We want to add a robot car chassis to our teaching range: two driven wheels, steered by running them at different speeds, so it can turn on the spot. Schools and hobby clubs buy it as a base and add their own controller, motor driver and sensors. It has to be cheap, because a class buys fifteen at once. Plan on 20,000 a year. It lives indoors on dry floors, dust and hair included.

Targets: it fits a storage tray of 240 x 175 x 75 mm and weighs under 300 g without cells. It carries 500 g of boards and sensors; we can tell users where to put the weight. On the flat, loaded and with fresh cells, I want half a metre a second, and it must climb a 1 in 10 ramp. Power is 6 V from ordinary AA cells, which the school supplies. The driver board must plug in without soldering. Users also fit fork-type light sensors from above, 14 x 6 mm in plan, to measure each wheel's travel in steps of 12 mm or finer.

We sell spare drives and wheels in the common TT pattern, so ours must interchange: output shaft 5.4 mm across and 3.7 over the flats, 37 mm end to end, body 22.4 x 18.8 mm, two M3 clearance holes 17.5 mm apart and 20.6 mm behind the shaft. A teacher should be able to swap a drive with a screwdriver and a small spanner. We're a components maker, mostly small mouldings and pressings. Our moulding presses take nothing over about 100 mm, and the assembly bench is small, so keep soldering to a minimum. Expect the boards people fit, and so the mounting holes, to change from year to year.

## Design

## What the floor and the load ask for

The chassis may weigh 300 g; I aim for 270 g. With 500 g on board and four AA cells of about 24 g each, the car weighs 866 g, or 8.5 N.

- **Ramp, 1 in 10:** 8.5 × 0.10 for the slope plus 8.5 × 0.03 for rolling makes 1.1 N, or 0.55 N a wheel.
- **Wheel load:** at most half the weight, 4.25 N, if the third support carries nothing.
- **Speed:** 0.5 m/s loaded, so the free speed must be well above that.

Below, x runs forward from the drive axle and y sideways from the centre line.

## Third support, deck and drive

| Choice | Taken | Alternative | Why it loses |
|---|---|---|---|
| Third support | swivel caster behind | second driven axle | two more drives and wheels add about 120 g and save only the caster's 30: about 360 g |
| Deck | 3 mm acrylic sheet | 1 mm steel sheet | 190 cm² weighs about 150 g against 67 g: about 350 g in all |
| Deck | laser-cut | moulded tray | over twice the press limit, and new holes need a new tool |
| Gear ratio | 48:1 | 120:1 | 9,600 rpm / 120 = 80 rpm, or 0.27 m/s |
| Wheel | 65 mm | 50 mm | 0.52 m/s running free, with nothing left for load and cell sag |
| Left and right drives | one gearmotor, turned over | mirrored pair | a second set of case moulds |

The deck is 210 mm long and 100 mm wide between the wheels. It widens to 150 mm at the nose for sensors. The caster's swivel is 115.5 mm behind the axle.

Full reverse torque tries to lift the caster. Two wheels at 0.078 N·m give 0.156 N·m. A 500 g load centred 30 mm behind the axle gives 0.147 N·m the other way, and the cells, 67.5 mm behind, add 0.064. So heavy loads belong 30 mm behind the axle, on standoffs over the switch and the front of the cell holder.

## Torque from motor to floor

The TT body takes a bought 130-size motor. Four stages link the motor shaft to two parallel axes 12 mm apart: 28/8 × 36/12 × 36/12 × 29/19 = 48.08. That gives 200 rpm at 6 V, or π × 0.065 × 200/60 = 0.68 m/s.

| At one wheel | Needed | Available |
|---|---|---|
| Torque on the ramp | 0.55 N × 32.5 mm = 0.018 N·m | 0.025 running, 0.078 near stall at 6 V |
| Outer shaft bearing | 4.25 × 37.5/18.1 = 8.8 N | 5.4 × 1.4 mm of plain bore: 1.2 MPa; wear to be tested |
| Last gear mesh at stall | 0.078/0.00725 = 10.8 N | acetal teeth, 2.3 mm of face: 10.8/(2.3 × 0.5 × 0.31) = 30 MPa at the root, against about 65 at yield |

The output shaft is two acetal ends pressed on a steel core. The outer end is moulded with the last gear, so the torque of a wheel on that end never passes through the press fit. The core's round middle is the idler gear's journal.

## Hanging the drives from a flat sheet

The TT mounting holes run parallel to the axle, so the drive needs upright plates. I cut T-shaped brackets from the deck's own sheet, one on each side of the case, clamped by two M3 × 30 screws.

The wheel sits outboard of both brackets. The outer one therefore pushes up with 4.25 × 39.3/21.8 = 7.7 N, and the inner one pulls down with 3.4 N. The inner bracket drops through a slot and hangs by its head. The outer one slides into an edge notch and has shoulders under the deck. The case clears the deck by 1.3 mm. The upper nuts' corners clear it by 0.57 mm, so they turn freely and an open spanner holds them.

In the deck, 5 N midway between brackets and caster gives 5 × 95/4 = 119 N·mm. About 66 mm of width is left beside the holder slots there, so the stress is 1.2 MPa. The wheels bend the deck more from side to side: 4.25 × 66 = 280 N·mm on the centre line. If only a 40 mm strip carries that, of which the switch opening and a hole leave 23 mm, it is 280/(23 × 1.5) = 8 MPa, against about 70 at break. Sharp slot corners and a standing load eat into that margin, so a loaded deck has to be left standing and checked for cracks.

## Counting wheel travel

Each inner shaft end carries a 20-slot disc: π × 65/20 = 10.2 mm a slot. A cross-shaped opening above it does two jobs. Its long arm clears the disc, whose rim rises 0.5 mm past the deck's underside. Its other arm lets the sensor down beside the gear case, with 14.2 mm clear for a 14 mm body.

The shaft's inner flats are 8.4 mm long, like the outer ones, so that they take a wheel too; flats that began at the disc would be only 3.45 mm long. They leave the disc no shoulder to stop on, so it has a hub, closed at the end, that stops on the shaft's tip.

## A caster that swivels under load

The roller trails by 13 mm, but the ball race has a radius of only 8 mm, so the load tries to tilt the fork. A king pin and a retaining cup hold it. Sixteen 3 mm balls run between grooves pressed into the top plate and the fork. Four 12 mm standoffs bring the 33 mm caster up to the deck.

## Pieces and how they are made

| Pieces | Material | Process | What it asks of the shape |
|---|---|---|---|
| Deck, brackets | acrylic, 3 mm | laser | flat; new holes need only a new file |
| Gear case halves | ABS | injection moulding | parted through the motor axis, drafted |
| Motor pinion, idler gear | PA6 | injection moulding | gates clear of running faces |
| Crown gear, pin gear, shaft ends | acetal | injection moulding | the same |
| Shaft core | steel 23MnB4 | cold forming | round wire, squared ends |
| Motor strap | TPU | injection moulding, slides | hook windows |
| Wheel hub; disc | ABS | injection moulding | wheel hub needs two slides for the tyre seat |
| Tyre | natural rubber | moulding | hollow, stretched over the rim |
| Caster plate, fork, cup | steel DC01, zinc-plated | stamping | one sheet thickness in each piece |
| King pin | steel C10C | cold heading | plain tail for riveting |
| Roller, cell holder | PP | injection moulding | catches formed through floor windows |
| Cell springs | spring steel, nickel-plated | wire coiling | spring and link from one wire |

Bought: motors, gear pins, balls, roller rivet, eyelets, ring terminals, standoffs, switch, connectors, adaptor leads, clips, screws and nuts.

## Wiring with little solder

Four AA cells in series give 6 V. Spring eyes and ring terminals are riveted into the holder, so no iron comes near it. Solder remains only at the switch and the motor tags.

The red lead goes through the switch to two keyed sockets under the deck; the black lead goes to the sockets directly. Each motor has its own plug, and its leads are gripped under the motor strap. A driver board plugs in between one socket and both motor plugs.

Each motor is 6/1.5 = 4 Ω. With about 0.29 Ω in springs and leads, both stalled draw at most 6/2.29 = 2.6 A, inside the 3 A rating of switch and connectors.

## Building and swapping

1. Build the gearmotors and solder on their leads, with the strap and disc last.
2. Hang the inner brackets, raise each gearmotor, slide in the outer bracket, then screw up.
3. Rivet the caster and screw it on through its standoffs.
4. Fit the holder, sockets and switch with their leads, then plug in the motors.
5. Press on the wheels last, because they cover the motor screws.

To swap a drive, pull the wheel, unplug the motor, undo two screws and slide out the outer bracket. The slotted disc moves over to the new drive.

## Check against the brief

| Target | Verdict |
|---|---|
| 240 x 175 x 75 mm | met: 217 x 158 x 65 mm, caster trailing |
| Under 300 g without cells | met by estimate: 270 g; to be weighed |
| 500 g load | met in steady driving if centred 30 mm behind the axle; hard reversals are open, see Balance |
| 0.5 m/s loaded | 0.68 m/s free, about 0.6 loaded by estimate; to be tested |
| 1 in 10 ramp | met: 0.018 N·m needed, 0.025 available running |
| 6 V from AA cells | met: 4 × 1.5 V |
| Driver plugs in | met for boards with matching two-way connectors or screw terminals. For the terminals, three adaptor leads with ferrules come with each chassis, for the supply and the two motors; they add to its price, and lie loose in the box, so the model leaves them out. The supply lead's ferrules must be screwed into the board before its plug goes into the socket: loose, they are live and can touch |
| Steps of 12 mm or finer | met: 10.2 mm |
| 14 x 6 mm sensor | to be tested: 0.2 mm to spare in length at nominal sizes, and the brackets' play in their slots can take 0.15 mm of it |
| TT interchange | met in size at the root of the 8.4 mm flats at both ends. Draft narrows them from 3.7 to 3.5 mm at the tip, so common wheels on our shaft, and our wheel on common shafts, have to be tried, and the draft reduced if they slip or jam; a wheel on the inner end drives through the core's press fit, which has to be tested at 0.078 N·m |
| Drive swap with screwdriver and spanner | met: our spare drives come with leads and plug, because a bare motor needs soldering; each must also get its fuse before it is sold |
| Turns on the spot | met with a driver board that can reverse one motor |
| Mouldings within 100 mm | met: the largest is the 65 mm tyre |
| Little soldering | met: four motor tags and two switch tags |
| New hole patterns each year | met: a new cutting file |
| Dust and hair | not shown: see the last point below |
| Cheap | not costed: pieces, moulds and assembly have to be priced at 20,000 a year |

Still open, with what each needs:

- **No fuse.** A jammed wheel or a short is not cut off; the user has to switch off, so a board mounted over the switch must leave room for a finger. This protection is missed: the fuses' ratings and their places in the leads have to be worked out, and the model has none yet. Before release, a resettable fuse must be crimped into the red lead at the holder and one into a lead of each motor, rated to carry the ramp's current, and at the holder the boards' too, but trip on a short or a stalled motor. Two motors jammed on part-used cells draw less than the 2.6 A above, so a test must show that their fuses still trip or the motors stay cool. The speed test must include the fuses' voltage drop.
- **Balance.** A heavy load over the nose can tip the car forward. The torque sum above leaves out the push of a tall load as the car speeds up, so a hard reversal may lift the caster for a moment, loaded or not. Tests must find how high the load may sit and how gently the motors must reverse, and the instructions must give both.
- **Brittle sheet.** Acrylic can crack in a crash, and the brackets' inside corners are sharp. Both need a knock test; if they crack, the corners must be rounded or the sheet changed for a tougher plastic.
- **Plain bearings without seals.** The closed case keeps most hair out, but the shaft exits are open to it, as are the caster's ball race and roller axle. A long run on a dusty, hairy floor must show whether they need shields.

design.py (build123d, millimetres) builds the pieces and their assembly, and ends with product, the parts list, where each made piece names the folder of its shop programs. Its other words: bodies: what moves as one, the first standing still; joins: how the copies of a body hold; joints: a tree, each at 0 in the pose drawn; holds_by: the pair that keeps a setting, or hand, or load; couples: gears, screws, belts and cables; rolls: how it runs on the floor; cables: drawn only; order: each copy with the way it comes from, and how far; show: about six seconds of the product at work; set: formed after fitting; along: threaded on before the wire is fixed; carries: the load of its use; yearly: how many are made in a year; spec: the ratings, loads, sizes and flows of such a product; drives: what moves each axis; tools: tool points with their payload. Part 1 of 2:

FILE: design.py
"""Two-wheel robot car chassis: x to the nose, y to the left, origin on the floor under the drive axle."""
from math import acos, cos, degrees, pi, radians, sin, sqrt, tan

from build123d import *


SIDES = (1, -1)
ON_BASE = (Align.CENTER, Align.CENTER, Align.MIN)
draft_angle, fine_draft = 1, 0.6
lead_in = 0.3
press = 0.05  # interference of the motor pinion on the root of its shaft's knurl
crush, crush_rib_r, crush_rib_pitch = 0.2, 0.25, 2.4  # ribs that grip the shaft in wheel and disc, and its core
play, cut_play = 0.2, 0.3  # slip fits of moulded pieces, and of laser-cut and pressed pieces
gear_play, shaft_play = 0.1, 0.15  # with both taken up, the spur meshes keep a contact ratio of 1.2
m3, m3_hole, m3_loose = 3, 3.2, 3.4

# Wheel
tyre_d, tyre_w, track = 65, 26, 132
axle_z = tyre_d / 2
tread_w, tyre_bulge_d = 24, 55.4
tyre_wall, bead_w, bead_d = 1.8, 2.5, 47.8  # hollow, with beads that stretch onto the rim
tread_rows, tread_depth, groove_w, centre_groove_w, shoulder_groove_z, chevron = 22, 0.8, 1.4, 0.8, 6.8, 35
rim_d, rim_w = 52, 25
lip_t, barrel_d, barrel_wall = 1.5, 49.5, 1.5
spokes, spoke_root_w, spoke_tip_w, spoke_crotch_r, spoke_slope = 5, 10.5, 6, 3, 12
spoke_z, spoke_t = 7.5, 3.5
ledge_w, ledge_h = 1, 2
dish_d, dish_depth, hub_cap_h = 15, 3.5, 3
hub_boss_d, hub_socket_depth, hub_core_d = 9, 8, 3.3
hub_rib_t, hub_rib_h = 1.3, 9
wheel_turn = 14
wheel_rpm, running_torque, stall_torque = 200, 0.025, 0.078  # at 6 V, in N m

# Plate
sheet_t, plate_z = 3, 45  # the upper motor nuts turn clear of the plate
deck_z = plate_z + sheet_t
body_w, nose_w = 100, 150
nose_x, shoulder_x, tail_corner_x, tail_x = 76, 41, -122.5, -134
nose_r, nose_sweep, tip_corner_r, tail_corner_r = 135, 25, 1, 4
nose_hole_x, nose_hole_d = 45, 19
nose_slot_x, nose_slot_l, nose_slot_w = 63, 61, 3.5
wing_slot = ((61, 37.5), (46.5, 63.5))
tie_slot_l, tie_slot_w, tie_slot_pitch = 8.5, 4, 8.2
nose_ties, tail_ties = (41, 33), (-84.3, 41)
cross_y, cross_l, cross_w = 21.3, 18.5, 5.2
reader_span, reader_w = 14.6, 6.6  # a 14 x 6 fork reader goes down beside the gear case
edge_hole_y, edge_hole_xs = 46.5, (-39, -44.5, -55, -69, -119)
centre_hole_pitch = 14
spare_holes = ((71, 7), (63.5, 47), (60.5, 53), (56.5, 59), (57, 24), (46.5, 53), (33, 42), (27, 40), (21, 24),
               (0, 11), (0, 33), (-114, 21), (-126, 28.5), (-128, 7))
lead_hole, lead_hole_d = (-61, 37.5), 4.5
wide_holes = ((16, 33.5), (-30.5, 14.5), lead_hole)
holder_slot_y, holder_slot_l = 19, 14
payload_x = -30

# T-bracket
stem_w, stem_l, head_w, head_h, bracket_corner_r = 12, 28, 16, 5, 1
shoulder_h = 3  # on the outer brackets, under the plate

# Gear case, to the TT gearmotor's standard sizes: x along it, z along the output shaft
case_w, case_h, case_end_x, case_back_x, case_corner_r = 18.8, 22.4, 11.2, -25.8, 4.5
case_wall, case_edge_r = 1.2, 0.5
case_floor_z = case_w / 2 - case_wall
case_y = body_w / 2 - sheet_t - case_w / 2
mount_x, mount_pitch, mount_boss_d = -20.6, 17.5, 5.1
socket_end_x, socket_w = -37.5, 17.4
tab_l, tab_w, tab_t, tab_hole_d = 5, 5, 2.5, 2.8
lug_x, lug_l, lug_w, lug_h, hook_l, hook_t = -31.5, 2.2, 4.5, 2.3, 1.3, 1.2
collar_d, collar_h, locator_d, locator_h = 7.6, 0.5, 4, 2
pegs, peg_d, peg_h, peg_boss_d = ((8.4, 8.4), (-24.1, 9.3)), 1.5, 2, 3.8
case_screw_at, case_screw_d, case_screw_l, case_screw_boss_d = (-23.3, 5.7), 1.7, 14, 4.8
case_pilot_d, case_clear_d, case_sink_d, case_sink_depth = 1.2, 1.9, 3.5, 1.6
panel_depth, base_panel, lid_panel_at, lid_panel = 0.2, (8, 10.5), (-10.5, 6.6), (8, 5.4)
peg_core_d, peg_core_depth = 1.5, 3
rim_rest_d = 2  # a post backs the crown gear's rim under the motor pinion
shaft_d, shaft_flats, shaft_l, flat_l = 5.4, 3.7, 37, 8.4

# Gear train, 48:1
module, pressure_angle, backlash, pinion_shift, root_fillet = 0.5, 20, 0.1, 0.3, 0.15
motor_teeth, crown_teeth, small_teeth, large_teeth, last_teeth, output_teeth = 8, 28, 12, 36, 19, 29
pin_x = -module * (small_teeth + large_teeth) / 2
pin_d, pin_l, gear_hub_d, end_float = 2, 18, 4.4, 0.1
motor_pinion_shift, motor_pinion_d, motor_pinion_l, motor_pinion_x = 0.45, 5.2, 5, -22.3
crown_z, crown_t, crown_root_z, crown_tip_z, crown_in_r, crown_out_r, crown_top_z = -4.4, 1.3, -2.75, -1.7, 6.8, 8, 1.5
crown_float = 0.05  # pushed back on its boss and post, the crown keeps a contact ratio of 1.2
large_tip_r = 9.4  # the large wheels' teeth are a little longer than standard
gate_well_d, gate_well_depth = 1.6, 0.4  # the gates' stubs lie sunk in wells, away from the thrust faces
crown_gate_r, idler_gate_r, pin_gear_gate_r = 4.4, 6, 3.15
idler_z, idler_t, idler_top_z = -1.1, 2.4, 5.3
pin_gear_z, pin_gear_t = 3, 2
output_z, output_t = 5.5, 2.3
gear_top_z, thrust_z = case_floor_z - end_float, case_floor_z - play
core_d, core_w, core_l, journal_l, core_chamfer = 2.5, 2, 32, 10.6, 0.4  # round under the idler gear, square at both ends
thrust_d, thrust_t, shaft_end_hole_d = 7, 1.5, 1.6

# 130-size motor: z along its shaft from the front face
motor_d, motor_flats, motor_l, can_l = 20, 15, 25, 20.2
motor_boss_d, motor_boss_l, motor_tail_d, motor_tail_l, motor_shaft_d, motor_shaft_l = 6, 1.6, 10, 2, 2, 9.5
motor_x = case_back_x - 0.15
can_t, end_cap_wall, bush_d, bush_l, bush_bore = 0.6, 1.2, 4.6, 2, 2.04
can_tab_w, can_tab_l, cap_notch_w = 2.4, 1.6, 4.4
magnet_in_d, magnet_w, magnet_l = 13.8, 11, 12
stack_d, stack_l, stack_z, stack_hub_d, shoe_t, pole_w, slot_gap = 13, 8, -9.5, 4.8, 0.8, 2, 2
coil_r, coil_depth, coil_t = 2.5, 2.5, 1.6
commutator_d, commutator_l, brush_z, brush_w, brush_t, tag_x, tag_y = 4, 6.5, -22.3, 2.2, 0.3, 5.5, -10.8
strap_t, strap_w, strap_eye_w, strap_ring_d, strap_end_x, strap_bend_r, strap_stretch = 0.9, 8, 11, 13.2, -28, 1, 0.8
strap_back_x = motor_x - motor_l + strap_stretch / 2  # unstretched, it is short at both ends
lead_d, lead_pitch = 1.3, 1.4

# Encoder disc
disc_d, disc_t = 26, 2.5
disc_hub_d, disc_hub_floor = 8, 1.2
disc_slots, disc_slot_w, disc_slot_l, disc_slot_r = 20, 1.3, 3.4, 9.8
disc_z = case_y - cross_y - disc_t / 2

# Caster: z from the floor, x from the swivel axis
swivel_x, trail = -115.5, 13
standoff_l, standoff_af = 12, 5
caster_top_z = plate_z - standoff_l
caster_l, caster_w, caster_corner_r, caster_pitch_x, caster_pitch_y, caster_hole_d, caster_t = 32, 38, 4, 24, 30, 3.6, 1
caster_waist, caster_waist_r = 1, 60
ball_d, balls, race_r, race_depth, race_groove_r, race_blend_r = 3, 16, 8, 0.9, 1.55, 2.05
ball_z = caster_top_z - caster_t + race_depth - ball_d / 2
fork_top_z = ball_z - ball_d / 2 + race_depth
fork_d, fork_w, fork_edge_r, fork_waist_r, fork_skirt_h, fork_heel_x, fork_eye_r = 26, 18.4, 2.5, 2, 5, -12.5, 4.4  # upright cheeks
cup_d, cup_flat_d, cup_t, cup_flare, cup_bend_r = 14, 9.6, 0.8, 25, 1.5
cup_z = fork_top_z - caster_t - cut_play - cup_t
king_d, king_head_d, king_head_h, king_tail_d, king_set_d, king_set_h = 5, 8.5, 1.4, 4, 6, 1.2
roller_d, roller_w, roller_crown, roller_hub_d, roller_hub_l = 25, 13, 1, 11.5, 15.8
roller_rim_t, roller_web_t = 3.9, 3.5  # a ring groove cores out each side
roller_z = roller_d / 2
rivet_d, rivet_head_d, rivet_head_h, rivet_bore, rivet_roll_d, rivet_roll_h = 4, 8, 1.4, 2.7, 7, 1

# Holder for four AA cells (IEC R6, 14.5 x 50.5)
holder_x, holder_l, holder_w, holder_h, holder_corner_r = -67.5, 58, 63.5, 16, 4
cell_d, cell_pitch, holder_floor, holder_end_t, holder_side_t = 14.5, 15.5, 1.5, 1.6, 1.2
pad_l, pad_w, pad_h, sink_d = 14, 8, 2, 6.4  # countersunk to ISO 15065 for M3, so that the screw heads lie below the cells
cell_z = pad_h + cell_d / 2
bays = [(k - 1.5) * cell_pitch for k in range(4)]
side_h, lip_h, lip_from_x, lip_to_x, lip_slit_z = 8.5, 13.6, 11, 25.8, 9.5
cell_mouth, catch_z, catch_land, catch_foot_z = 13.3, 12.3, 0.3, 11  # lips and divider ends close over the cells
catch_root_t, catch_l, window_w = 0.8, 5, 2  # windows in the floor let the mould form the catches
divider_t, divider_h, divider_ramp_x, divider_ramp_l, link_gap, link_notch_z = 0.95, 7, 15, 5, 1.3, 5.5
contact_x = holder_l / 2 - holder_end_t + (cell_z - holder_floor) * tan(radians(fine_draft))
wire_d, spring_base_r, spring_tip_r, spring_turns, spring_pitch, spring_eye_r = 0.6, 4.3, 3, 3, 2.8, 1.4  # an eyelet's head and its anvil pass through the tip
eyelet_d, eyelet_bore, eyelet_head_d, eyelet_head_h, eyelet_roll_d, eyelet_roll_h = 2, 1.4, 4.6, 0.8, 3.4, 0.5
eyelet_grip = holder_l / 2 - cell_z * tan(radians(fine_draft)) - contact_x + wire_d
ring_d, ring_t, ring_neck_w, ring_reach, crimp_d, crimp_l, ring_slant = 4.6, 0.3, 2, 7.5, 1.9, 3.5, 30  # the leads' ring terminals
recess_d, eyelet_land_d = 7, 4.2
recess_x = contact_x + eyelet_grip - wire_d - ring_t

# Eyelets as (end wall, bay): four plus contacts, then the one that holds the end spring
eyelet_places = [(-1, bays[3]), (1, bays[2]), (-1, bays[1]), (1, bays[0]), (1, bays[3])]

# A spring's wire, from its eye to its tip, as (straight before, bend angle, radius, pitch); all bends turn the same way
spring_coils = [(0, 180, spring_base_r, 0)] + [
    (0, 180, spring_base_r - (spring_base_r - spring_tip_r) * (k + 1) / (2 * spring_turns), spring_pitch) for k in range(2 * spring_turns)
] + [(0, 180, spring_tip_r, 0)]
link_slant = degrees(acos((spring_base_r - spring_eye_r) / cell_pitch))
spring_eye = [(0, 90, spring_eye_r, 0), (0, 180, spring_eye_r, 0)]  # the tip is hooked first, then wrapped
link_wire = [*spring_eye, (cell_pitch * sin(radians(link_slant)), *spring_coils[0][1:])] + spring_coils[1:]
end_wire = [*spring_eye, (0, 180, (spring_eye_r + spring_base_r) / 2, 0)] + spring_coils

# Miniature rocker switch (KCD11, panel opening 13.5 x 8.5)
switch_x, switch_hole_l, switch_hole_w = -27, 13.5, 8.5
bezel_l, bezel_w, bezel_t, rocker_l, rocker_w, rocker_h, rocker_tilt = 15, 10.5, 1.5, 10, 6.5, 3.2, 12
switch_depth, switch_pin_pitch, switch_pin_l, switch_barb = 10, 5, 5, 0.4
switch_pin_w, switch_pin_t, rocker_pivot_d = 2.8, 0.6, 1.6

# Two-way wire-to-wire connector, 2.5 pitch: x from the socket's nose toward its leads, the plus contact below
contact_pitch, contact_pin_w, contact_pin_l = 2.5, 0.6, 5
socket_l, socket_h, socket_t, socket_key, socket_barb = 16, 5.6, 4.2, 1, 0.4
plug_l, shroud_l, shroud_wall, cavity_l, cavity_w, cavity_h = 9, 7, 0.7, 4, 2.8, 1.6
clip_w, clip_t, clip_reach = 8, 1, 10  # a P-clip under each holder nut holds a socket
connector_x, connector_y, connector_z = holder_x - (shroud_l + socket_l) / 2, bays[3] - clip_reach, plate_z - clip_t - socket_h / 2

# Fasteners: pan heads as (head diameter, head height, tip diameter, tip length)
m3_pan, tapping_pan = (5.6, 2.4, 2.3, 0.36), (3.2, 1.4, 0.3, 1.36)
motor_screw_l, caster_screw_l, plate_screw_l, holder_screw_l = 30, 6, 8, 12
holder_screw_head_d, holder_screw_head_h = 5.5, 1.65  # ISO 7046
nut_af, nut_hex_h, nut_h, nut_collar_d = 5.5, 2.4, 4, 5.2  # with a nylon insert


def polar(radius, angle):
    return radius * cos(radians(angle)), radius * sin(radians(angle))


def mirrored(*points):
    return [(x, side * y) for x, y in points for side in SIDES]


def flatted(diameter, flats, plane=Plane.XY):
    """A circle with two flats: the section of the output shaft and of the motor."""
    with BuildSketch(plane) as section:
        Circle(diameter / 2)
        Rectangle(2 * diameter, flats, mode=Mode.INTERSECT)
    return section.sketch


def turned(*points):
    """The half section (radius, z) of a round piece."""
    with BuildSketch(Plane.XZ) as section:
        with BuildLine():
            Polyline(*points, close=True)
        make_face()
    return section.sketch


def cored_holes(places, diameter, length):
    """Holes that rise from z = 0 and narrow, with draft, to diameter at their far end."""
    with BuildPart() as holes:
        with Locations(places):
            Cone(diameter / 2 + length * tan(radians(fine_draft)), diameter / 2, length, align=ON_BASE)
    return holes.part


def bore(diameter, bottom, top):
    """The half section of a through bore with a lead-in at each end."""
    r = diameter / 2
    return turned((0, bottom), (r + lead_in, bottom), (r, bottom + lead_in), (r, top - lead_in), (r + lead_in, top), (0, top))


# ---------------------------------------------------------------- Plate and brackets

def make_plate():
    with BuildPart() as plate:
        with BuildSketch() as outline:
            with BuildLine():
                bow = CenterArc((nose_x - nose_r, 0), nose_r, -nose_sweep, 2 * nose_sweep)
                TangentArc(bow @ 1, (shoulder_x, nose_w / 2), tangent=bow % 1)
                TangentArc(bow @ 0, (shoulder_x, -nose_w / 2), tangent=-(bow % 0))
                for side in SIDES:
                    Polyline((shoulder_x, side * nose_w / 2), (shoulder_x, side * body_w / 2), (tail_corner_x, side * body_w / 2))
                ThreePointArc((tail_corner_x, body_w / 2), (tail_x, 0), (tail_corner_x, -body_w / 2))
            make_face()
            across = outline.vertices().group_by(Axis.Y)
            fillet(across[0] + across[-1], tip_corner_r)
            fillet(outline.vertices().group_by(Axis.X)[0], tail_corner_r)
        extrude(amount=sheet_t)
        with BuildSketch():  # bracket slots and notches, switch opening, encoder crosses
            with Locations(mirrored((mount_x, case_y - (case_w + sheet_t) / 2), (mount_x, case_y + (case_w + sheet_t) / 2))):
                Rectangle(stem_w + cut_play, sheet_t + cut_play)
            with Locations((switch_x, 0)):
                Rectangle(switch_hole_l, switch_hole_w)
            with Locations(mirrored((0, cross_y))):
                Rectangle(cross_l, cross_w)
                Rectangle(reader_w, reader_span)
        extrude(amount=sheet_t, mode=Mode.SUBTRACT)
        with BuildSketch():  # slots for sensors, ties and the holder
            with Locations((nose_slot_x, 0)):
                SlotCenterToCenter(nose_slot_l, nose_slot_w, rotation=90)
            for side in SIDES:
                inner, outer = (Vector(x, side * y) for x, y in wing_slot)
                SlotCenterPoint((inner + outer) / 2, outer, nose_slot_w)
            with Locations(mirrored(nose_ties)), GridLocations(0, tie_slot_pitch, 1, 3):
                Rectangle(tie_slot_l, tie_slot_w)
            with Locations(mirrored(tail_ties)), GridLocations(tie_slot_pitch, 0, 3, 1):
                Rectangle(tie_slot_w, tie_slot_l)
            with Locations(mirrored((holder_x, holder_slot_y))):
                SlotOverall(holder_slot_l, m3_loose, rotation=90)
        extrude(amount=sheet_t, mode=Mode.SUBTRACT)
        with Locations((nose_hole_x, 0)):
            Hole(nose_hole_d / 2)
        with Locations(mirrored(*wide_holes)):
            Hole(lead_hole_d / 2)
        with Locations(mirrored(*spare_holes, *((x, edge_hole_y) for x in edge_hole_xs))):
            Hole(m3_hole / 2)
        with GridLocations(centre_hole_pitch, 0, 3, 1):
            Hole(m3_hole / 2)
        with Locations((swivel_x, 0)), GridLocations(caster_pitch_x, caster_pitch_y, 2, 2):
            Hole(m3_hole / 2)
    return plate.part


def t_bracket(lift, shouldered):
    """The origin lies at the level of the deck, and the head stands lift above it."""
    with BuildPart() as bracket:
        with BuildSketch() as outline:
            with Locations((0, lift)):
                Rectangle(head_w, head_h - lift, align=(Align.CENTER, Align.MIN))
                Rectangle(stem_w, stem_l + lift, align=(Align.CENTER, Align.MAX))
            if shouldered:
                with Locations((0, -sheet_t)):
                    Rectangle(head_w, shoulder_h, align=(Align.CENTER, Align.MAX))
            levels = outline.vertices().group_by(Axis.Y)
            fillet(levels[0] + levels[-1], bracket_corner_r)
        extrude(amount=sheet_t)
        with Locations((0, axle_z - deck_z)), GridLocations(0, mount_pitch, 1, 2):
            Hole(m3_loose / 2)
    return bracket.part


def make_bracket():
    """The inner one drops through its slot. The wheel's load draws its head down on the deck."""
    return t_bracket(0, shouldered=False)


def make_outer_bracket():
    """It slides sideways into the notch in the plate's edge. The plate rests on its shoulders."""
    return t_bracket(cut_play, shouldered=True)


# ---------------------------------------------------------------- Gear case

def case_outline(inset):
    with BuildSketch() as outline:
        with Locations((case_end_x - inset, 0)):
            Rectangle(case_end_x - case_back_x - 2 * inset, case_h - 2 * inset, align=(Align.MAX, Align.CENTER))
        fillet(outline.vertices().group_by(Axis.X)[-1], case_corner_r - inset)
    return outline.sketch


def gear_room():
    """The hollow of a case half, with the bosses that stand in it."""
    with BuildPart() as room:
        extrude(case_outline(case_wall), amount=case_floor_z, taper=fine_draft)
        fillet(room.edges().group_by(Axis.Z)[-1], case_wall / 3)
        for places, diameter in ((mirrored((mount_x, mount_pitch / 2)), mount_boss_d), (mirrored(case_screw_at), case_screw_boss_d),
                                 (mirrored(*pegs), peg_boss_d)):
            with BuildSketch():
                with Locations(places):
                    Circle(diameter / 2)
            extrude(amount=case_floor_z, taper=-fine_draft, mode=Mode.SUBTRACT)
    return room.part


def motor_socket(diameter, flats, end_x, start_x, start_draft):
    """Half of the flatted sleeve round the motor, with draft on both ends."""
    lean = flats * tan(radians(draft_angle))
    with BuildPart() as socket:
        extrude(flatted(diameter, flats, Plane.YZ), amount=2 * end_x)
        with BuildSketch(Plane.XZ):
            with BuildLine():
                Polyline((end_x, 0), (start_x, 0), (start_x - lean * start_draft, flats), (end_x + lean, flats), close=True)
            make_face()
        extrude(amount=diameter, both=True, mode=Mode.INTERSECT)
    return socket.part


def motor_pocket():
    return motor_socket(motor_d + play / 2, motor_flats + play, socket_end_x - 1, case_back_x, 1)


def hook_window():
    """The opening through the socket's wall under the strap hook."""
    with BuildPart() as window:
        with Locations((lug_x, 0, motor_flats / 2)):
            Box(hook_l, lug_w, (socket_w - motor_flats) / 2 + lug_h - hook_t, align=(Align.MIN, Align.CENTER, Align.MIN))
    return window.part


def case_half():
    """What base and lid share. The joint face is z = 0."""
    with BuildPart() as half:
        extrude(case_outline(0), amount=case_w / 2, taper=fine_draft)
        fillet(half.edges().group_by(Axis.Z)[-1], case_edge_r)
        add(motor_socket(case_h - play / 2, socket_w, socket_end_x, case_back_x + case_wall / 2, 0))
        with Locations((0, 0, case_w / 2)):
            Cylinder(collar_d / 2, collar_h, align=ON_BASE)
        with Locations((lug_x - lug_l, 0, socket_w / 2)):
            Box(lug_l + hook_l, lug_w, lug_h, align=(Align.MIN, Align.CENTER, Align.MIN))
        add(gear_room(), mode=Mode.SUBTRACT)
        add(motor_pocket(), mode=Mode.SUBTRACT)
        add(hook_window(), mode=Mode.SUBTRACT)
        with BuildSketch(Plane.YZ.offset(case_back_x + case_wall / 2)):  # seat of the motor's front boss
            Circle((motor_boss_d + play / 2) / 2)
        extrude(amount=case_wall, both=True, mode=Mode.SUBTRACT)
        revolve(bore(shaft_d + shaft_play, case_floor_z, case_w / 2 + collar_h + lead_in), Axis.Z, mode=Mode.SUBTRACT)
        add(cored_holes(mirrored((mount_x, mount_pitch / 2)), m3_hole, case_w / 2), mode=Mode.SUBTRACT)
    return half.part


def make_case_base():
    pin_boss_z = -crown_z + crown_float
    with BuildPart() as base:
        add(case_half())
        with Locations((case_end_x - case_wall / 2, 0)):
            Box(tab_l + case_wall / 2, tab_w, tab_t, align=(Align.MIN, Align.CENTER, Align.MIN))
        with Locations((case_end_x + tab_l / 2, 0)):
            Hole(tab_hole_d / 2)
        with BuildSketch(Plane.XY.offset(pin_boss_z)):  # carries the pin and the crown gear
            with Locations((pin_x, 0)):
                Circle(gear_hub_d / 2)
            with Locations((pin_x - module * crown_teeth / 2, 0)):
                Circle(rim_rest_d / 2)
        extrude(amount=case_floor_z - pin_boss_z, taper=-draft_angle)
        with Locations(Location((pin_x, 0, pin_boss_z), (180, 0, 0))):
            CounterSinkHole(pin_d / 2, pin_d / 2 + lead_in, case_floor_z - pin_boss_z, 90)
        with Locations(mirrored(*pegs)):
            Cylinder(peg_d / 2, peg_h, align=(Align.CENTER, Align.CENTER, Align.MAX))
        chamfer(base.edges().group_by(Axis.Z)[0], lead_in)
        add(cored_holes(mirrored(case_screw_at), case_pilot_d, case_w / 2), mode=Mode.SUBTRACT)
        with BuildSketch(Plane.XY.offset(case_w / 2)):
            with Locations((mount_x + base_panel[0] / 4, 0)):
                RectangleRounded(*base_panel, 1)
        extrude(amount=-panel_depth, mode=Mode.SUBTRACT)
        with Locations([(x, y, case_w / 2) for x, y in mirrored(pegs[0])]):
            Hole(peg_core_d / 2, peg_core_depth)
    return base.part


def make_case_lid():
    with BuildPart() as lid:
        add(case_half())
        with Locations((pin_x, 0, case_w / 2)):  # the locating boss also holds the pin's end
            Cylinder(locator_d / 2, locator_h, align=ON_BASE)
        fillet(lid.edges().group_by(Axis.Z)[-1], case_edge_r)
        with Locations(Location((pin_x, 0, case_floor_z), (180, 0, 0))):
            CounterSinkHole(pin_d / 2, pin_d / 2 + lead_in, locator_h, 90)
        with Locations(mirrored(*pegs)):
            Cylinder((peg_d + play / 2) / 2, peg_h + lead_in, align=ON_BASE, mode=Mode.SUBTRACT)
        add(cored_holes(mirrored(case_screw_at), case_clear_d, case_w / 2), mode=Mode.SUBTRACT)
        with Locations([(x, y, case_w / 2) for x, y in mirrored(case_screw_at)]):
            Hole(case_sink_d / 2, case_sink_depth)
        with BuildSketch(Plane.XY.offset(case_w / 2)):
            with Locations(lid_panel_at):
                Rectangle(*lid_panel)
        extrude(amount=-panel_depth, mode=Mode.SUBTRACT)
    return lid.part


def strap_line():
    """The strap's inner face as (x, z), from the end of one leg round the motor's back to the other."""
    leg = [(strap_end_x, socket_w / 2), (socket_end_x - 2.5 * lead_pitch, socket_w / 2), (strap_back_x, motor_flats / 2)]
    return leg + [(x, -z) for x, z in reversed(leg)]


def make_motor_strap():
    """Hooks over both lugs, draws the motor into its socket and grips its two leads against the can. Drawn in the case's frame."""
    back_x, eye_x = strap_back_x, socket_end_x - 2
    with BuildPart() as strap:
        with BuildSketch(Plane.XZ):
            with BuildLine():
                FilletPolyline(*strap_line(), radius=strap_bend_r)
                offset(amount=strap_t, side=Side.RIGHT, kind=Kind.INTERSECTION)
            make_face()
        extrude(amount=strap_eye_w, both=True)
        with BuildSketch() as plan:
            with BuildLine():
                edge = [(strap_end_x, strap_eye_w / 2), (socket_end_x, strap_eye_w / 2), (eye_x, strap_w / 2), (back_x - 2 * strap_t, strap_w / 2)]
                Polyline(*edge, *[(x, -y) for x, y in reversed(edge)], close=True)
            make_face()
            fillet(plan.vertices().group_by(Axis.X)[-1], 1)
            with Locations((lug_x - strap_stretch / 2, 0)):
                Rectangle(lug_l + 1, lug_w + 2 * play, align=(Align.MAX, Align.CENTER), mode=Mode.SUBTRACT)
        extrude(amount=case_w, both=True, mode=Mode.INTERSECT)
        with BuildSketch(Plane.YZ.offset(back_x)):  # ring round the motor's rear boss
            Circle(strap_ring_d / 2)
        extrude(amount=-strap_t)
        with BuildSketch(Plane.YZ.offset(back_x)):
            Circle((motor_tail_d + play) / 2)
        extrude(amount=-strap_t, mode=Mode.SUBTRACT)
    return strap.part


# ---------------------------------------------------------------- Gears

def involute(angle):
    return tan(angle) - angle


def tooth_half_angle(teeth, shift, radius):
    pitch_r, alpha = module * teeth / 2, radians(pressure_angle)
    thickness = module * (pi / 2 + 2 * shift * tan(alpha)) - backlash / 2
    return degrees(thickness / (2 * pitch_r) + involute(alpha) - involute(acos(min(1, pitch_r * cos(alpha) / radius))))


def spur(teeth, z, shift=0.0, phase=0.0, tip_r=None):
    """A spur gear's outline at height z. The first tooth points along x, turned by phase pitches."""
    pitch_r, step = module * teeth / 2, 360 / teeth
    root_r, tip_r = pitch_r - (1.25 - shift) * module, tip_r or pitch_r + (1 + shift) * module
    base_r = pitch_r * cos(radians(pressure_angle))
    flank = [(r, tooth_half_angle(teeth, shift, r)) for r in (base_r, (base_r + tip_r) / 2, tip_r)]
    base_angle, tip_angle = flank[0][1], flank[2][1]
    root_angle = base_angle + degrees(root_fillet / root_r)
    with BuildLine() as tooth:
        for side in SIDES:
            ThreePointArc([polar(r, side * a) for r, a in flank])
            foot = Line(polar(base_r, side * base_angle), polar(root_r + root_fillet, side * base_angle))
            TangentArc(foot @ 1, polar(root_r, side * root_angle), tangent=foot % 1)
        CenterArc((0, 0), tip_r, -tip_angle, 2 * tip_angle)
        CenterArc((0, 0), root_r, root_angle, step - 2 * root_angle)
    with BuildSketch(Plane.XY.offset(z)) as outline:
        make_face([edge.rotate(Axis.Z, (k + phase) * step) for k in range(teeth) for edge in tooth.edges()])
    return outline.sketch


def crown_tooth_section(radius):
    """At each radius a crown tooth is the rack that rolls on the motor pinion."""
    rolling_r = radius * motor_teeth / crown_teeth
    slope = tan(acos(module * motor_teeth / 2 * cos(radians(pressure_angle)) / rolling_r))
    half = rolling_r * (pi / motor_teeth - radians(tooth_half_angle(motor_teeth, motor_pinion_shift, rolling_r))) - backlash / 2
    flank = [(half - (z + rolling_r) * slope, z) for z in (crown_root_z, crown_tip_z)]
    with BuildSketch(Plane.YZ.offset(radius)) as section:
        with BuildLine():
            Polyline(*flank, *[(-y, z) for y, z in reversed(flank)], close=True)
        make_face()
    return section.sketch


def gate_well(radius, face_z, facing):
    """A well in a gear's face that looks up (1) or down (-1)."""
    with BuildPart() as well:
        with BuildSketch(Plane.XY.offset(face_z)):
            with Locations((radius, 0)):
                Circle(gate_well_d / 2)
        extrude(amount=-facing * gate_well_depth, taper=20)
    return well.part


def make_motor_pinion():
    with BuildPart() as pinion:
        extrude(spur(motor_teeth, 0, motor_pinion_shift, tip_r=motor_pinion_d / 2), amount=motor_pinion_l)
        with Locations(Location((0, 0, 0), (180, 0, 0))):
            CounterSinkHole((motor_shaft_d - press) / 2, motor_shaft_d / 2 + play, counter_sink_angle=60)
    return pinion.part


def make_crown_gear():
    web_z, rim_r = crown_z + crown_t, crown_out_r + 0.1
    with BuildPart() as tooth:
        loft([crown_tooth_section(crown_in_r), crown_tooth_section(crown_out_r)], ruled=True)
    with BuildPart() as gear:
        revolve(turned((0, crown_z), (rim_r, crown_z), (rim_r, crown_root_z), (crown_in_r - 0.1, crown_root_z),
                       (crown_in_r - 0.4, web_z), (0, web_z)), Axis.Z)
        with PolarLocations(0, crown_teeth, start_angle=180 / crown_teeth):
            add(tooth.part)
        extrude(spur(small_teeth, web_z, pinion_shift), amount=crown_top_z - web_z)
        revolve(bore(pin_d + gear_play, crown_z, crown_top_z), Axis.Z, mode=Mode.SUBTRACT)
        add(gate_well(crown_gate_r, crown_z, -1), mode=Mode.SUBTRACT)
    return gear.part


def make_idler_gear():
    with BuildPart() as gear:
        extrude(spur(large_teeth, idler_z, -pinion_shift, phase=0.5, tip_r=large_tip_r), amount=idler_t)
        extrude(spur(small_teeth, idler_z + idler_t, pinion_shift, phase=0.5), amount=idler_top_z - idler_z - idler_t)
        revolve(bore(core_d + gear_play, idler_z, idler_top_z), Axis.Z, mode=Mode.SUBTRACT)
        add(gate_well(idler_gate_r, idler_z, -1), mode=Mode.SUBTRACT)
    return gear.part


def make_pin_gear():
    foot_z, face_z, hub_r = crown_top_z + end_float, pin_gear_z + pin_gear_t, gear_hub_d / 2
    with BuildPart() as gear:
        extrude(spur(large_teeth, pin_gear_z, -pinion_shift, tip_r=large_tip_r), amount=pin_gear_t)
        extrude(spur(last_teeth, face_z), amount=output_z + output_t - face_z)
        revolve(turned((0, foot_z), (hub_r, foot_z), (hub_r, gear_top_z), (0, gear_top_z)), Axis.Z)
        revolve(bore(pin_d + gear_play, foot_z, gear_top_z), Axis.Z, mode=Mode.SUBTRACT)
        add(gate_well(pin_gear_gate_r, output_z + output_t, 1), mode=Mode.SUBTRACT)
    return gear.part


def crush_rib(mouth_z, depth, draft):
    """A round rib along z with a pointed nose."""
    with BuildPart() as rib:
        revolve(turned((0, mouth_z + lead_in), (crush_rib_r, mouth_z + 3 * lead_in), (crush_rib_r + depth * tan(radians(draft)), mouth_z + depth),
                       (0, mouth_z + depth)), Axis.Z)
    return rib.part


def shaft_socket(z, mouth_z, depth):
    """The socket that takes the shaft's tapered end from z outward: a slip fit, with two crush ribs on each flat."""
    less = 2 * (z - shaft_l / 2 + flat_l) * tan(radians(fine_draft))
    across, flats, mouth = shaft_d - less + play / 2, shaft_flats - less + play / 2, Plane.XY.offset(mouth_z)
    with BuildPart() as socket:
        extrude(flatted(across, flats, mouth), amount=depth, taper=fine_draft)
        extrude(flatted(across + 2 * lead_in, flats + 2 * lead_in, mouth), amount=2 * lead_in, taper=45)
        with GridLocations(crush_rib_pitch, shaft_flats - less - crush + 2 * crush_rib_r, 2, 2):
            add(crush_rib(mouth_z, depth, fine_draft), mode=Mode.SUBTRACT)
    return socket.part


def shaft_end():
    """One end of the TT output shaft, from its thrust collar outward."""
    tip_z, r = shaft_l / 2, shaft_d / 2
    with BuildPart() as end:
        revolve(turned((0, thrust_z - thrust_t), (thrust_d / 2, thrust_z - thrust_t), (thrust_d / 2, thrust_z), (r, thrust_z),
                       (r, tip_z - flat_l), (0, tip_z - flat_l)), Axis.Z)
        extrude(flatted(shaft_d, shaft_flats, Plane.XY.offset(tip_z - flat_l)), amount=flat_l, taper=fine_draft)
        chamfer(end.edges().group_by(Axis.Z)[-1], lead_in)
    return end.part


def core_square(z, corners):
    """The section of the core's ends and of their seats: a square, cut off round at a diameter over its corners."""
    with BuildSketch(Plane.XY.offset(z)) as section:
        Circle(corners / 2)
        Rectangle(core_w, core_w, mode=Mode.INTERSECT)
    return section.sketch


def core_hole(mouth_z):
    """The square seat of the steel core, with a crush rib on each side, and the vent to the shaft's end."""
    depth = core_l / 2 - mouth_z
    with BuildPart() as hole:
        extrude(core_square(core_l / 2, core_d + play / 2), amount=-depth, taper=-fine_draft)
        with PolarLocations((core_w - crush) / 2 + crush_rib_r, 4):
            add(crush_rib(mouth_z, depth, 0), mode=Mode.SUBTRACT)
        with Locations((0, 0, core_l / 2)):
            Cylinder(shaft_end_hole_d / 2, (shaft_l - core_l) / 2, align=ON_BASE)
    return hole.part


def make_output_gear():
    with BuildPart() as gear:
        extrude(spur(output_teeth, output_z), amount=output_t)
        add(shaft_end())
        add(core_hole(output_z), mode=Mode.SUBTRACT)
    return gear.part


def make_inner_shaft_end():
    """Its sleeve carries the idler gear at the right height."""
    foot_z = -idler_z + end_float
    with BuildPart() as end:
        add(shaft_end())
        with BuildSketch(Plane.XY.offset(foot_z)):
            Circle(shaft_d / 2)
        extrude(amount=thrust_z - thrust_t - foot_z, taper=-draft_angle)
        add(core_hole(output_z), mode=Mode.SUBTRACT)
        add(cored_holes([(0, 0)], core_d + 2 * lead_in, output_z), mode=Mode.SUBTRACT)
    return end.part


def core_outline():
    """The core's half section as (radius, z), across the corners of its squares."""
    end = [(0, core_l / 2), (core_d / 2 - core_chamfer, core_l / 2), (core_d / 2, core_l / 2 - core_chamfer)]
    return [(r, -z) for r, z in end] + end[::-1]


def make_shaft_core():
    """The idler gear runs on its round middle. It bottoms in both shaft ends, so its length sets their end float."""
    with BuildPart() as core:
        extrude(core_square(0, core_d), amount=core_l / 2, both=True)
        Cylinder(core_d / 2, journal_l)
        revolve(turned(*core_outline()), Axis.Z, mode=Mode.INTERSECT)
    return core.part


def make_gear_pin():
    with BuildPart() as pin:
        Cylinder(pin_d / 2, pin_l, align=ON_BASE)
        chamfer(pin.edges().filter_by(GeomType.CIRCLE), 0.2)
    return pin.part


def make_encoder_disc():
    """Its hub is closed at the end and stops on the shaft's tip."""
    socket_depth = shaft_l / 2 - disc_z
    with BuildPart() as disc:
        with BuildSketch():
            Circle(disc_d / 2)
            with PolarLocations(disc_slot_r, disc_slots):
                Rectangle(disc_slot_l, disc_slot_w, mode=Mode.SUBTRACT)
        extrude(amount=disc_t)
        with BuildSketch():
            Circle(disc_hub_d / 2)
        extrude(amount=socket_depth + disc_hub_floor, taper=draft_angle)
        add(shaft_socket(disc_z, 0, socket_depth), mode=Mode.SUBTRACT)
    return disc.part


# ---------------------------------------------------------------- Motor (bought)

def can_tabs(width):
    """The can's wall carried on over the end cap, on both round sides."""
    with BuildSketch(Plane.XY.offset(-can_l)) as tabs:
        Circle(motor_d / 2)
        Circle(motor_d / 2 - can_t, mode=Mode.SUBTRACT)
        Rectangle(2 * motor_d, width, mode=Mode.INTERSECT)
    return tabs.sketch


def make_motor_can():
    with BuildPart() as can:
        extrude(flatted(motor_d, motor_flats), amount=-can_l)
        fillet(can.edges().group_by(Axis.Z)[-1], 2 * can_t)
        Cylinder(motor_boss_d / 2, motor_boss_l, align=ON_BASE)
        extrude(flatted(motor_d - 2 * can_t, motor_flats - 2 * can_t, Plane.XY.offset(-can_t)), amount=-can_l, mode=Mode.SUBTRACT)
        Hole(bush_d / 2)
        extrude(can_tabs(can_tab_w), amount=-can_tab_l)
    return can.part


def make_motor_magnet():
    with BuildPart() as magnet:
        with BuildSketch():
            Circle(motor_d / 2 - can_t)
            Circle(magnet_in_d / 2, mode=Mode.SUBTRACT)
            Rectangle(motor_d, magnet_w, align=(Align.MIN, Align.CENTER), mode=Mode.INTERSECT)
        extrude(amount=magnet_l / 2, both=True)
    return magnet.part


def make_motor_end_cap():
    with BuildPart() as cap:
        extrude(flatted(motor_d, motor_flats, Plane.XY.offset(-can_l)), amount=can_l - motor_l)
        fillet(cap.edges().group_by(Axis.Z)[0], end_cap_wall)
        with Locations((0, 0, -motor_l - motor_tail_l)):
            Cylinder(motor_tail_d / 2, motor_tail_l, align=ON_BASE)
        extrude(flatted(motor_d - 2 * end_cap_wall, motor_flats - 2 * end_cap_wall, Plane.XY.offset(-can_l)),
                amount=can_l - motor_l + end_cap_wall, mode=Mode.SUBTRACT)
        with Locations((0, 0, end_cap_wall - motor_l)):
            CounterBoreHole(bush_bore / 2 + play, bush_d / 2, bush_l)
        with Locations((0, -motor_flats / 2, brush_z)), GridLocations(2 * tag_x, 0, 2, 1):
            Box(brush_t, 4 * end_cap_wall, brush_w, mode=Mode.SUBTRACT)
        extrude(can_tabs(cap_notch_w), amount=-can_tab_l, mode=Mode.SUBTRACT)
    return cap.part


def make_motor_bush():
    with BuildPart() as bush:
        Cylinder(bush_d / 2, bush_l, align=ON_BASE)
        Hole(bush_bore / 2)
    return bush.part


def make_motor_brush():
    """A leaf that lies on the commutator and ends outside in a solder tag."""
    leaf_x = (commutator_d + brush_t) / 2
    with BuildPart() as brush:
        with BuildSketch():
            with BuildLine():
                FilletPolyline((tag_x, tag_y), (tag_x, -tag_x + 0.5), (leaf_x, -leaf_x), (leaf_x, leaf_x), radius=1)
            trace(line_width=brush_t)
        extrude(amount=brush_w / 2, both=True)
        with Locations(Location((tag_x, tag_y + brush_w / 2, 0), (0, 90, 0))):
            Cylinder(0.5, 2 * brush_t, mode=Mode.SUBTRACT)
    return brush.part


def make_motor_armature():
    with BuildPart() as armature:
        with BuildSketch(Plane.XY.offset(stack_z)):
            Circle(stack_d / 2)
            Circle(stack_d / 2 - shoe_t, mode=Mode.SUBTRACT)
            with PolarLocations(stack_d / 2, 3, start_angle=60):
                Rectangle(4 * shoe_t, slot_gap, mode=Mode.SUBTRACT)
            Circle(stack_hub_d / 2)
            with PolarLocations(0, 3):
                Rectangle((stack_d - shoe_t) / 2, pole_w, align=(Align.MIN, Align.CENTER))
        extrude(amount=stack_l / 2, both=True)
        with Locations((0, 0, -motor_l - motor_tail_l)):
            Cylinder(motor_shaft_d / 2, motor_l + motor_tail_l + motor_shaft_l, align=ON_BASE)
        with Locations((0, 0, motor_boss_l - bush_l - end_float)):  # thrust sleeve
            Cylinder(commutator_d / 2, 2 * bush_l, align=(Align.CENTER, Align.CENTER, Align.MAX))
    return armature.part


def make_motor_coil():
    with BuildPart() as coil:
        with BuildSketch(Plane.YZ.offset(coil_r)):
            RectangleRounded(pole_w + 2 * coil_t, stack_l + 2 * coil_t, coil_t)
            Rectangle(pole_w, stack_l, mode=Mode.SUBTRACT)
        extrude(amount=coil_depth)
    return coil.part


def make_motor_commutator():
    with BuildPart() as commutator:
        with BuildSketch():
            Circle(commutator_d / 2)
            Circle(motor_shaft_d / 2, mode=Mode.SUBTRACT)
            with PolarLocations(commutator_d / 2, 3):
                Rectangle(2 * brush_t, brush_t, mode=Mode.SUBTRACT)
        extrude(amount=commutator_l)
    return commutator.part


# ---------------------------------------------------------------- Wheel: z along the axle, outward from the tyre's middle

def spoke_star(height):
    """The five spokes in section, at a height above their backs."""
    inset = height * tan(radians(spoke_slope))
    root, tip_y = polar((spoke_root_w / 2 - inset) / sin(pi / spokes), -180 / spokes), spoke_tip_w / 2 - inset
    with BuildSketch(Plane.XY.offset(spoke_z + height)) as star:
        with BuildLine():
            Polyline([Vector(point).rotate(Axis.Z, k * 360 / spokes) for k in range(spokes)
                      for point in (root, (rim_d / 2, -tip_y), (rim_d / 2, tip_y))], close=True)
        make_face()
        fillet(star.vertices().sort_by_distance((0, 0, 0))[:spokes], spoke_crotch_r + inset)
    return star.sketch


def make_wheel_hub():
    edge_z, seat_z, seat_r, bore_r = rim_w / 2, rim_w / 2 - lip_t, barrel_d / 2, barrel_d / 2 - barrel_wall
    stop_z = case_y + shaft_l / 2 - track / 2
    mouth_z, dish_z, slope = stop_z - hub_socket_depth, spoke_z + spoke_t - dish_depth, tan(radians(draft_angle))
    boss_r = hub_boss_d / 2
    with BuildPart() as rib:
        with BuildSketch(Plane.XY.offset(spoke_z)):
            Rectangle(bore_r + barrel_wall / 2, hub_rib_t, align=(Align.MIN, Align.CENTER))
        extrude(amount=-hub_rib_h, taper=draft_angle)
        revolve(turned((boss_r, spoke_z - hub_rib_h), (seat_r, spoke_z - hub_rib_h), (seat_r, spoke_z - 1)), Axis.Z, mode=Mode.SUBTRACT)
    with BuildPart() as hub:
        loft([spoke_star(0), spoke_star(spoke_t)], ruled=True)
        fillet(hub.edges().group_by(Axis.Z)[-1], 0.6)
        Cylinder(bore_r + barrel_wall / 2, 2 * rim_w, mode=Mode.INTERSECT)
        revolve(turned((bore_r, spoke_z), (bore_r - ledge_w, spoke_z), (bore_r - ledge_w + 0.1, spoke_z + ledge_h), (bore_r, spoke_z + ledge_h),
                       (bore_r + 0.1, edge_z - 0.6), (bore_r + 0.7, edge_z), (rim_d / 2 - 0.4, edge_z), (rim_d / 2, edge_z - 0.4),
                       (rim_d / 2, seat_z + 0.1), (seat_r, seat_z), (seat_r, -seat_z), (rim_d / 2, -seat_z - 0.1), (rim_d / 2, 0.4 - edge_z),
                       (rim_d / 2 - 0.4, -edge_z), (bore_r + (spoke_z + edge_z) * slope, -edge_z)), Axis.Z)
        revolve(turned((0, mouth_z), (boss_r - lead_in, mouth_z), (boss_r, mouth_z + lead_in), (boss_r + (dish_z - 2 - mouth_z) * slope, dish_z - 2),
                       (dish_d / 2 + 0.4, dish_z - 2), (dish_d / 2 + 1, spoke_z), (0, spoke_z)), Axis.Z)
        with PolarLocations(0, spokes):
            add(rib.part)
        cap_z = dish_z + hub_cap_h
        revolve(turned((0, cap_z), (boss_r - 0.8, cap_z), (boss_r - 0.2, cap_z - 0.6), (boss_r, dish_z - 0.2), (dish_d / 2 - 0.8, dish_z - 0.2),
                       (dish_d / 2, edge_z - 1), (0, edge_z - 1)), Axis.Z, mode=Mode.SUBTRACT)
        add(shaft_socket(shaft_l / 2 - hub_socket_depth, mouth_z, hub_socket_depth), mode=Mode.SUBTRACT)
        with BuildSketch(Plane.XY.offset(stop_z)):
            Circle(hub_core_d / 2)
        extrude(amount=cap_z - 2 - stop_z, taper=draft_angle, mode=Mode.SUBTRACT)
    return hub.part


def on_crown(depth, z):
    """A point (radius, z) of the tyre's section, at a depth under its spherical crown."""
    return sqrt((tyre_d / 2 - depth) ** 2 - z ** 2), z


def tread_blocks():
    """One row of the tread: two slanted blocks that form a chevron, and a shoulder block on each side."""
    pitch, sunk = pi * tyre_d / tread_rows, tread_depth + tyre_wall / 2
    inner_z, outer_z, shoulder_z = centre_groove_w / 2, shoulder_groove_z - groove_w / 2, shoulder_groove_z + groove_w / 2
    lag = (outer_z - inner_z) * tan(radians(chevron)) / 2
    half = (pitch - groove_w / cos(radians(chevron))) / 2
    with BuildPart() as row:
        with BuildSketch(Plane.YZ):
            for side in SIDES:
                with BuildLine():
                    Polyline((-half - lag, side * inner_z), (half - lag, side * inner_z), (half + lag, side * outer_z), (-half + lag, side * outer_z), close=True)
                make_face()
            with Locations(mirrored((lag, (shoulder_z + tread_w / 2) / 2))):
                Rectangle(pi * 2 * on_crown(0, tread_w / 2)[0] / tread_rows - groove_w, tread_w / 2 - shoulder_z)
        extrude(amount=tyre_d, dir=(1, 0, 0))
        Sphere(tyre_d / 2, rotation=(0, 0, 180), mode=Mode.INTERSECT)
        Sphere(tyre_d / 2 - sunk, rotation=(0, 0, 180), mode=Mode.SUBTRACT)
    return row.part


def make_tyre():
    seat_r, seat_z, lip_r = bead_d / 2, rim_w / 2 - lip_t, rim_d / 2 + 0.1
    edge_z, inner_z, inner_depth = tyre_w / 2 - 0.6, tyre_w / 2 - 0.7 - tyre_wall, tread_depth + tyre_wall
    row = tread_blocks()
    with BuildPart() as tyre:
        with BuildSketch(Plane.XZ):
            with BuildLine():
                ThreePointArc([on_crown(tread_depth, z) for z in (-edge_z, 0, edge_z)])
                ThreePointArc([on_crown(inner_depth, z) for z in (-inner_z, 0, inner_z)])
                for side in SIDES:
                    ThreePointArc(on_crown(tread_depth, side * edge_z), (tyre_bulge_d / 2, side * tyre_w / 2), (lip_r, side * rim_w / 2))
                    Polyline([(r, side * z) for r, z in ((lip_r, rim_w / 2), (lip_r, seat_z), (seat_r, seat_z), (seat_r, seat_z - bead_w),
                                                         (lip_r, seat_z - bead_w), on_crown(inner_depth, inner_z))])
            make_face()
        revolve(axis=Axis.Z)
        with PolarLocations(0, tread_rows):
            add(row)
    return tyre.part


# ---------------------------------------------------------------- Caster

race_angle = degrees(acos(1 - race_depth / (race_groove_r + race_blend_r)))
race_half_w = (race_groove_r + race_blend_r) * sin(radians(race_angle))


def race(face_z, way):
    """The section of the pressed ball groove in a sheet whose ball side lies at face_z; way is 1 if it bulges up."""
    with BuildSketch(Plane.XZ) as section:
        with BuildLine():
            for depth in (0, caster_t):
                rise = JernArc((race_r - race_half_w, face_z + way * depth), (1, 0), race_blend_r - depth, way * race_angle)
                crest = JernArc(rise @ 1, rise % 1, race_groove_r + depth, -2 * way * race_angle)
                JernArc(crest @ 1, crest % 1, race_blend_r - depth, way * race_angle)
            for side in SIDES:
                Line((race_r + side * race_half_w, face_z), (race_r + side * race_half_w, face_z + way * caster_t))
        make_face()
    return section.sketch


def race_land(face_z):
    """The flat ring that the groove replaces."""
    inner, outer = race_r - race_half_w, race_r + race_half_w
    return turned((inner, face_z - 2 * caster_t), (outer, face_z - 2 * caster_t), (outer, face_z + 2 * caster_t), (inner, face_z + 2 * caster_t))


def caster_plate_form(margin):
    """The pressed top plate before it is pierced, larger by margin all round."""
    under_z = caster_top_z - caster_t
    with BuildPart() as form:
        with BuildSketch(Plane.XY.offset(under_z)):
            RectangleRounded(caster_l + 2 * margin, caster_w + 2 * margin, caster_corner_r)
        extrude(amount=caster_t)
        revolve(race_land(under_z), Axis.Z, mode=Mode.SUBTRACT)
        revolve(race(under_z, 1), Axis.Z)
    return form.part


def make_caster_plate():
    with BuildPart() as plate:
        add(caster_plate_form(0))
        with Locations(mirrored((0, caster_w / 2 - caster_waist + caster_waist_r))):
            Hole(caster_waist_r)
        with Locations((0, 0, caster_top_z)):
            Hole((king_tail_d + play / 2) / 2)
            with GridLocations(caster_pitch_x, caster_pitch_y, 2, 2):
                Hole(caster_hole_d / 2)
    return plate.part


def fork_block(inset, reach):
    """The outside of the drawn fork, or with inset its inside; it runs reach back and down to the floor."""
    with BuildPart() as block:
        with BuildSketch(Plane.XY.offset(fork_top_z - inset)) as plan:
            Circle(fork_d / 2 - inset)
            Rectangle(reach + inset, fork_w - 2 * inset, align=(Align.MAX, Align.CENTER))
            fillet(plan.vertices().filter_by_position(Axis.X, -fork_d / 2, -1), fork_waist_r + inset)
        extrude(amount=-fork_top_z)
        fillet(block.edges().group_by(Axis.Z)[-1].filter_by_position(Axis.X, 1 - reach, fork_d), fork_edge_r - inset)
    return block.part


def fork_form():
    """The drawn shell before it is trimmed and pierced."""
    with BuildPart() as form:
        add(fork_block(0, 2 * trail))
        add(fork_block(caster_t, 2 * trail), mode=Mode.SUBTRACT)
        revolve(race_land(fork_top_z), Axis.Z, mode=Mode.SUBTRACT)
        revolve(race(fork_top_z, -1), Axis.Z)
    return form.part


def make_caster_fork():
    eye, heel, toe = Vector(-trail, roller_z), Vector(fork_heel_x, fork_top_z), Vector(fork_d / 4, fork_top_z - fork_skirt_h)

    def touch(point, side):
        way = point - eye
        return eye + way.normalized().rotate(Axis.Z, side * degrees(acos(fork_eye_r / way.length))) * fork_eye_r

    with BuildPart() as fork:
        add(fork_form())
        with BuildSketch(Plane.XZ):
            with BuildLine():
                cheek = Polyline(touch(heel, 1), heel, heel + (0, 1), (fork_d, heel.Y + 1), (fork_d, toe.Y), toe, touch(toe, -1))
                TangentArc(cheek @ 1, cheek @ 0, tangent=cheek % 1)
            make_face()
            with Locations(eye):
                Circle((rivet_d + play / 2) / 2, mode=Mode.SUBTRACT)
        extrude(amount=fork_d, both=True, mode=Mode.INTERSECT)
        with Locations((0, 0, fork_top_z)):
            Hole((king_d + play) / 2)
    return fork.part


def cup_form(radius):
    """The dished washer out to radius, before it is trimmed and pierced."""
    drop = (radius - cup_flat_d / 2) * tan(radians(cup_flare))
    with BuildPart() as form:
        with BuildSketch(Plane.XZ):
            with BuildLine():
                FilletPolyline((0, cup_z), (cup_flat_d / 2, cup_z), (radius, cup_z - drop), radius=cup_bend_r)
                offset(amount=cup_t, side=Side.LEFT)
            make_face()
        revolve(axis=Axis.Z)
    return form.part


def make_retaining_cup():
    with BuildPart() as cup:
        add(cup_form(cup_d))
        with Locations((0, 0, cup_z)):
            Cylinder(cup_d / 2, cup_d, mode=Mode.INTERSECT)
            Hole((king_d + play / 2) / 2)
    return cup.part


def king_pin_outline():
    """Head, journal and shoulder as (radius, z), from the axis up to the foot of the tail."""
    under_z, shoulder_z = cup_z - king_head_h, caster_top_z - caster_t
    return [(0, under_z), (king_head_d / 2 - 0.4, under_z), (king_head_d / 2, under_z + 0.4), (king_head_d / 2, cup_z), (king_d / 2, cup_z),
            (king_d / 2, shoulder_z), (king_tail_d / 2, shoulder_z)]


def make_king_pin():
    """As riveted over the top plate."""
    top_z = caster_top_z + king_set_h
    with BuildPart() as pin:
        revolve(turned(*king_pin_outline(), (king_tail_d / 2, caster_top_z), (king_set_d / 2, caster_top_z), (king_set_d / 2, top_z), (0, top_z)), Axis.Z)
        fillet(pin.edges().group_by(Axis.Z)[-1], 0.8)
    return pin.part


def make_ball():
    with BuildPart() as ball:
        Sphere(ball_d / 2)
    return ball.part

def make_roller():
    top_r, hub_r, edge_z = roller_d / 2, roller_hub_d / 2, roller_w / 2
    bore_r, end_z = (rivet_d + play) / 2, roller_hub_l / 2
    mouth_r = bore_r + end_z * tan(radians(fine_draft))
    with BuildPart() as roller:
        with BuildSketch(Plane.XZ) as section:
            with BuildLine():
                ThreePointArc((top_r - roller_crown, -edge_z), (top_r, 0), (top_r - roller_crown, edge_z))
                side = [(top_r - roller_crown, edge_z), (top_r - roller_rim_t, edge_z), (top_r - roller_rim_t - 0.3, roller_web_t / 2),
                        (hub_r, roller_web_t / 2), (hub_r - 0.3, end_z), (mouth_r + lead_in, end_z), (mouth_r, end_z - lead_in)]
                Polyline(*side, (bore_r, 0), *[(r, -z) for r, z in reversed(side)])
            make_face()
            fillet(section.vertices().group_by(Axis.X)[-1], 1.2)
        revolve(axis=Axis.Z)
    return roller.part


def hollow_rivet(shank_d, bore_d, bore_l, grip, head, roll):
    """A rivet as set: the head lies above z = 0, the rolled end below the grip. head and roll are (diameter, height)."""
    with BuildPart() as rivet:
        revolve(turned((0, head[1]), (head[0] / 2, head[1]), (head[0] / 2, 0), (shank_d / 2, 0), (shank_d / 2, -grip), (roll[0] / 2, -grip),
                       (roll[0] / 2, -grip - roll[1]), (0, -grip - roll[1])), Axis.Z)
        fillet(rivet.edges().group_by(Axis.Z)[-1], 0.8 * head[1])
        fillet(rivet.edges().group_by(Axis.Z)[0], 0.8 * roll[1])
        with Locations((0, 0, -grip - roll[1])):
            Cylinder(bore_d / 2, bore_l, align=ON_BASE, mode=Mode.SUBTRACT)
    return rivet.part


def make_roller_axle():
    return hollow_rivet(rivet_d, rivet_bore, rivet_d, fork_w, (rivet_head_d, rivet_head_h), (rivet_roll_d, rivet_roll_h))


def make_standoff():
    with BuildPart() as standoff:
        with BuildSketch():
            RegularPolygon(standoff_af / 2, 6, major_radius=False)
        extrude(amount=standoff_l)
        revolve(bore(m3, 0, standoff_l), Axis.Z, mode=Mode.SUBTRACT)
    return standoff.part


# ---------------------------------------------------------------- Cell holder

holder_slope = tan(radians(fine_draft))
catch_y = (cell_pitch - cell_mouth) / 2  # from the middle of a divider
lip_y = bays[3] + cell_mouth / 2
lip_foot_y = holder_w / 2 - holder_side_t + (catch_foot_z - holder_floor) * holder_slope
catch_places = [(end * (divider_ramp_x + divider_ramp_l + catch_l / 2), k * cell_pitch) for end in SIDES for k in (-1, 0, 1)]
lip_middle_x, lip_l = (lip_from_x + lip_to_x) / 2, lip_to_x - lip_from_x


def on_ring(end, y):
    """A place on the floor of a recess in the nose (1) or tail (-1) wall: z points out, x the way that a lead leaves."""
    return Location(Plane((end * recess_x, y, cell_z), x_dir=(0, *polar(-1, ring_slant)), z_dir=(end, 0, 0)))


def catch_windows():
    """The openings that rise from the underside to the catches of the dividers and to the lips."""
    with BuildPart() as windows:
        for x, y in catch_places:
            with BuildSketch(Plane.YZ.offset(x)):
                for side in SIDES:
                    with BuildLine():
                        Polyline([(y + side * across, z) for across, z in (
                            (catch_root_t / 2, 0), (catch_root_t / 2 + catch_foot_z * holder_slope, catch_foot_z), (catch_y, catch_z),
                            (window_w, catch_z), (window_w + catch_z * holder_slope, 0))], close=True)
                    make_face()
            extrude(amount=catch_l / 2, both=True)
        for end in SIDES:
            with BuildSketch(Plane.YZ.offset(end * lip_middle_x)):
                for side in SIDES:
                    with BuildLine():
                        Polyline([(side * y, z) for y, z in (
                            (lip_foot_y + catch_foot_z * holder_slope, 0), (lip_foot_y, catch_foot_z), (lip_y, catch_z),
                            (lip_foot_y - window_w, catch_z), (lip_foot_y - window_w - catch_z * holder_slope, 0))], close=True)
                    make_face()
            extrude(amount=lip_l / 2, both=True)
    return windows.part


def holder_divider():
    """Low in the middle; each end rises to a catch that closes over the cells on both sides."""
    with BuildPart() as divider:
        with BuildSketch(Plane.XY.offset(holder_floor)):
            Rectangle(holder_l - holder_end_t, divider_t)
        extrude(amount=catch_z - holder_floor, taper=fine_draft)
        with BuildSketch(Plane.XZ):
            with BuildLine():
                ramp = [(divider_ramp_x, divider_h), (divider_ramp_x + divider_ramp_l, catch_z)]
                Polyline(*ramp, *[(-x, z) for x, z in reversed(ramp)], close=True)
            make_face()
            for side in SIDES:  # the link wires pass here
                with BuildLine():
                    Polyline([(side * x, z) for x, z in ((holder_l / 2, link_notch_z), (contact_x - link_gap, link_notch_z),
                                                         (contact_x - link_gap - 0.5, holder_h), (holder_l / 2, holder_h))], close=True)
                make_face()
        extrude(amount=divider_t, both=True, mode=Mode.SUBTRACT)
        for end in SIDES:
            with BuildSketch(Plane.YZ.offset(end * catch_places[0][0])):
                with BuildLine():
                    flank = [(catch_y, holder_floor), (catch_y, catch_z + catch_land), (divider_t / 2, lip_h)]
                    Polyline(*flank, *[(-y, z) for y, z in reversed(flank)], close=True)
                make_face()
            extrude(amount=catch_l / 2, both=True)
    return divider.part
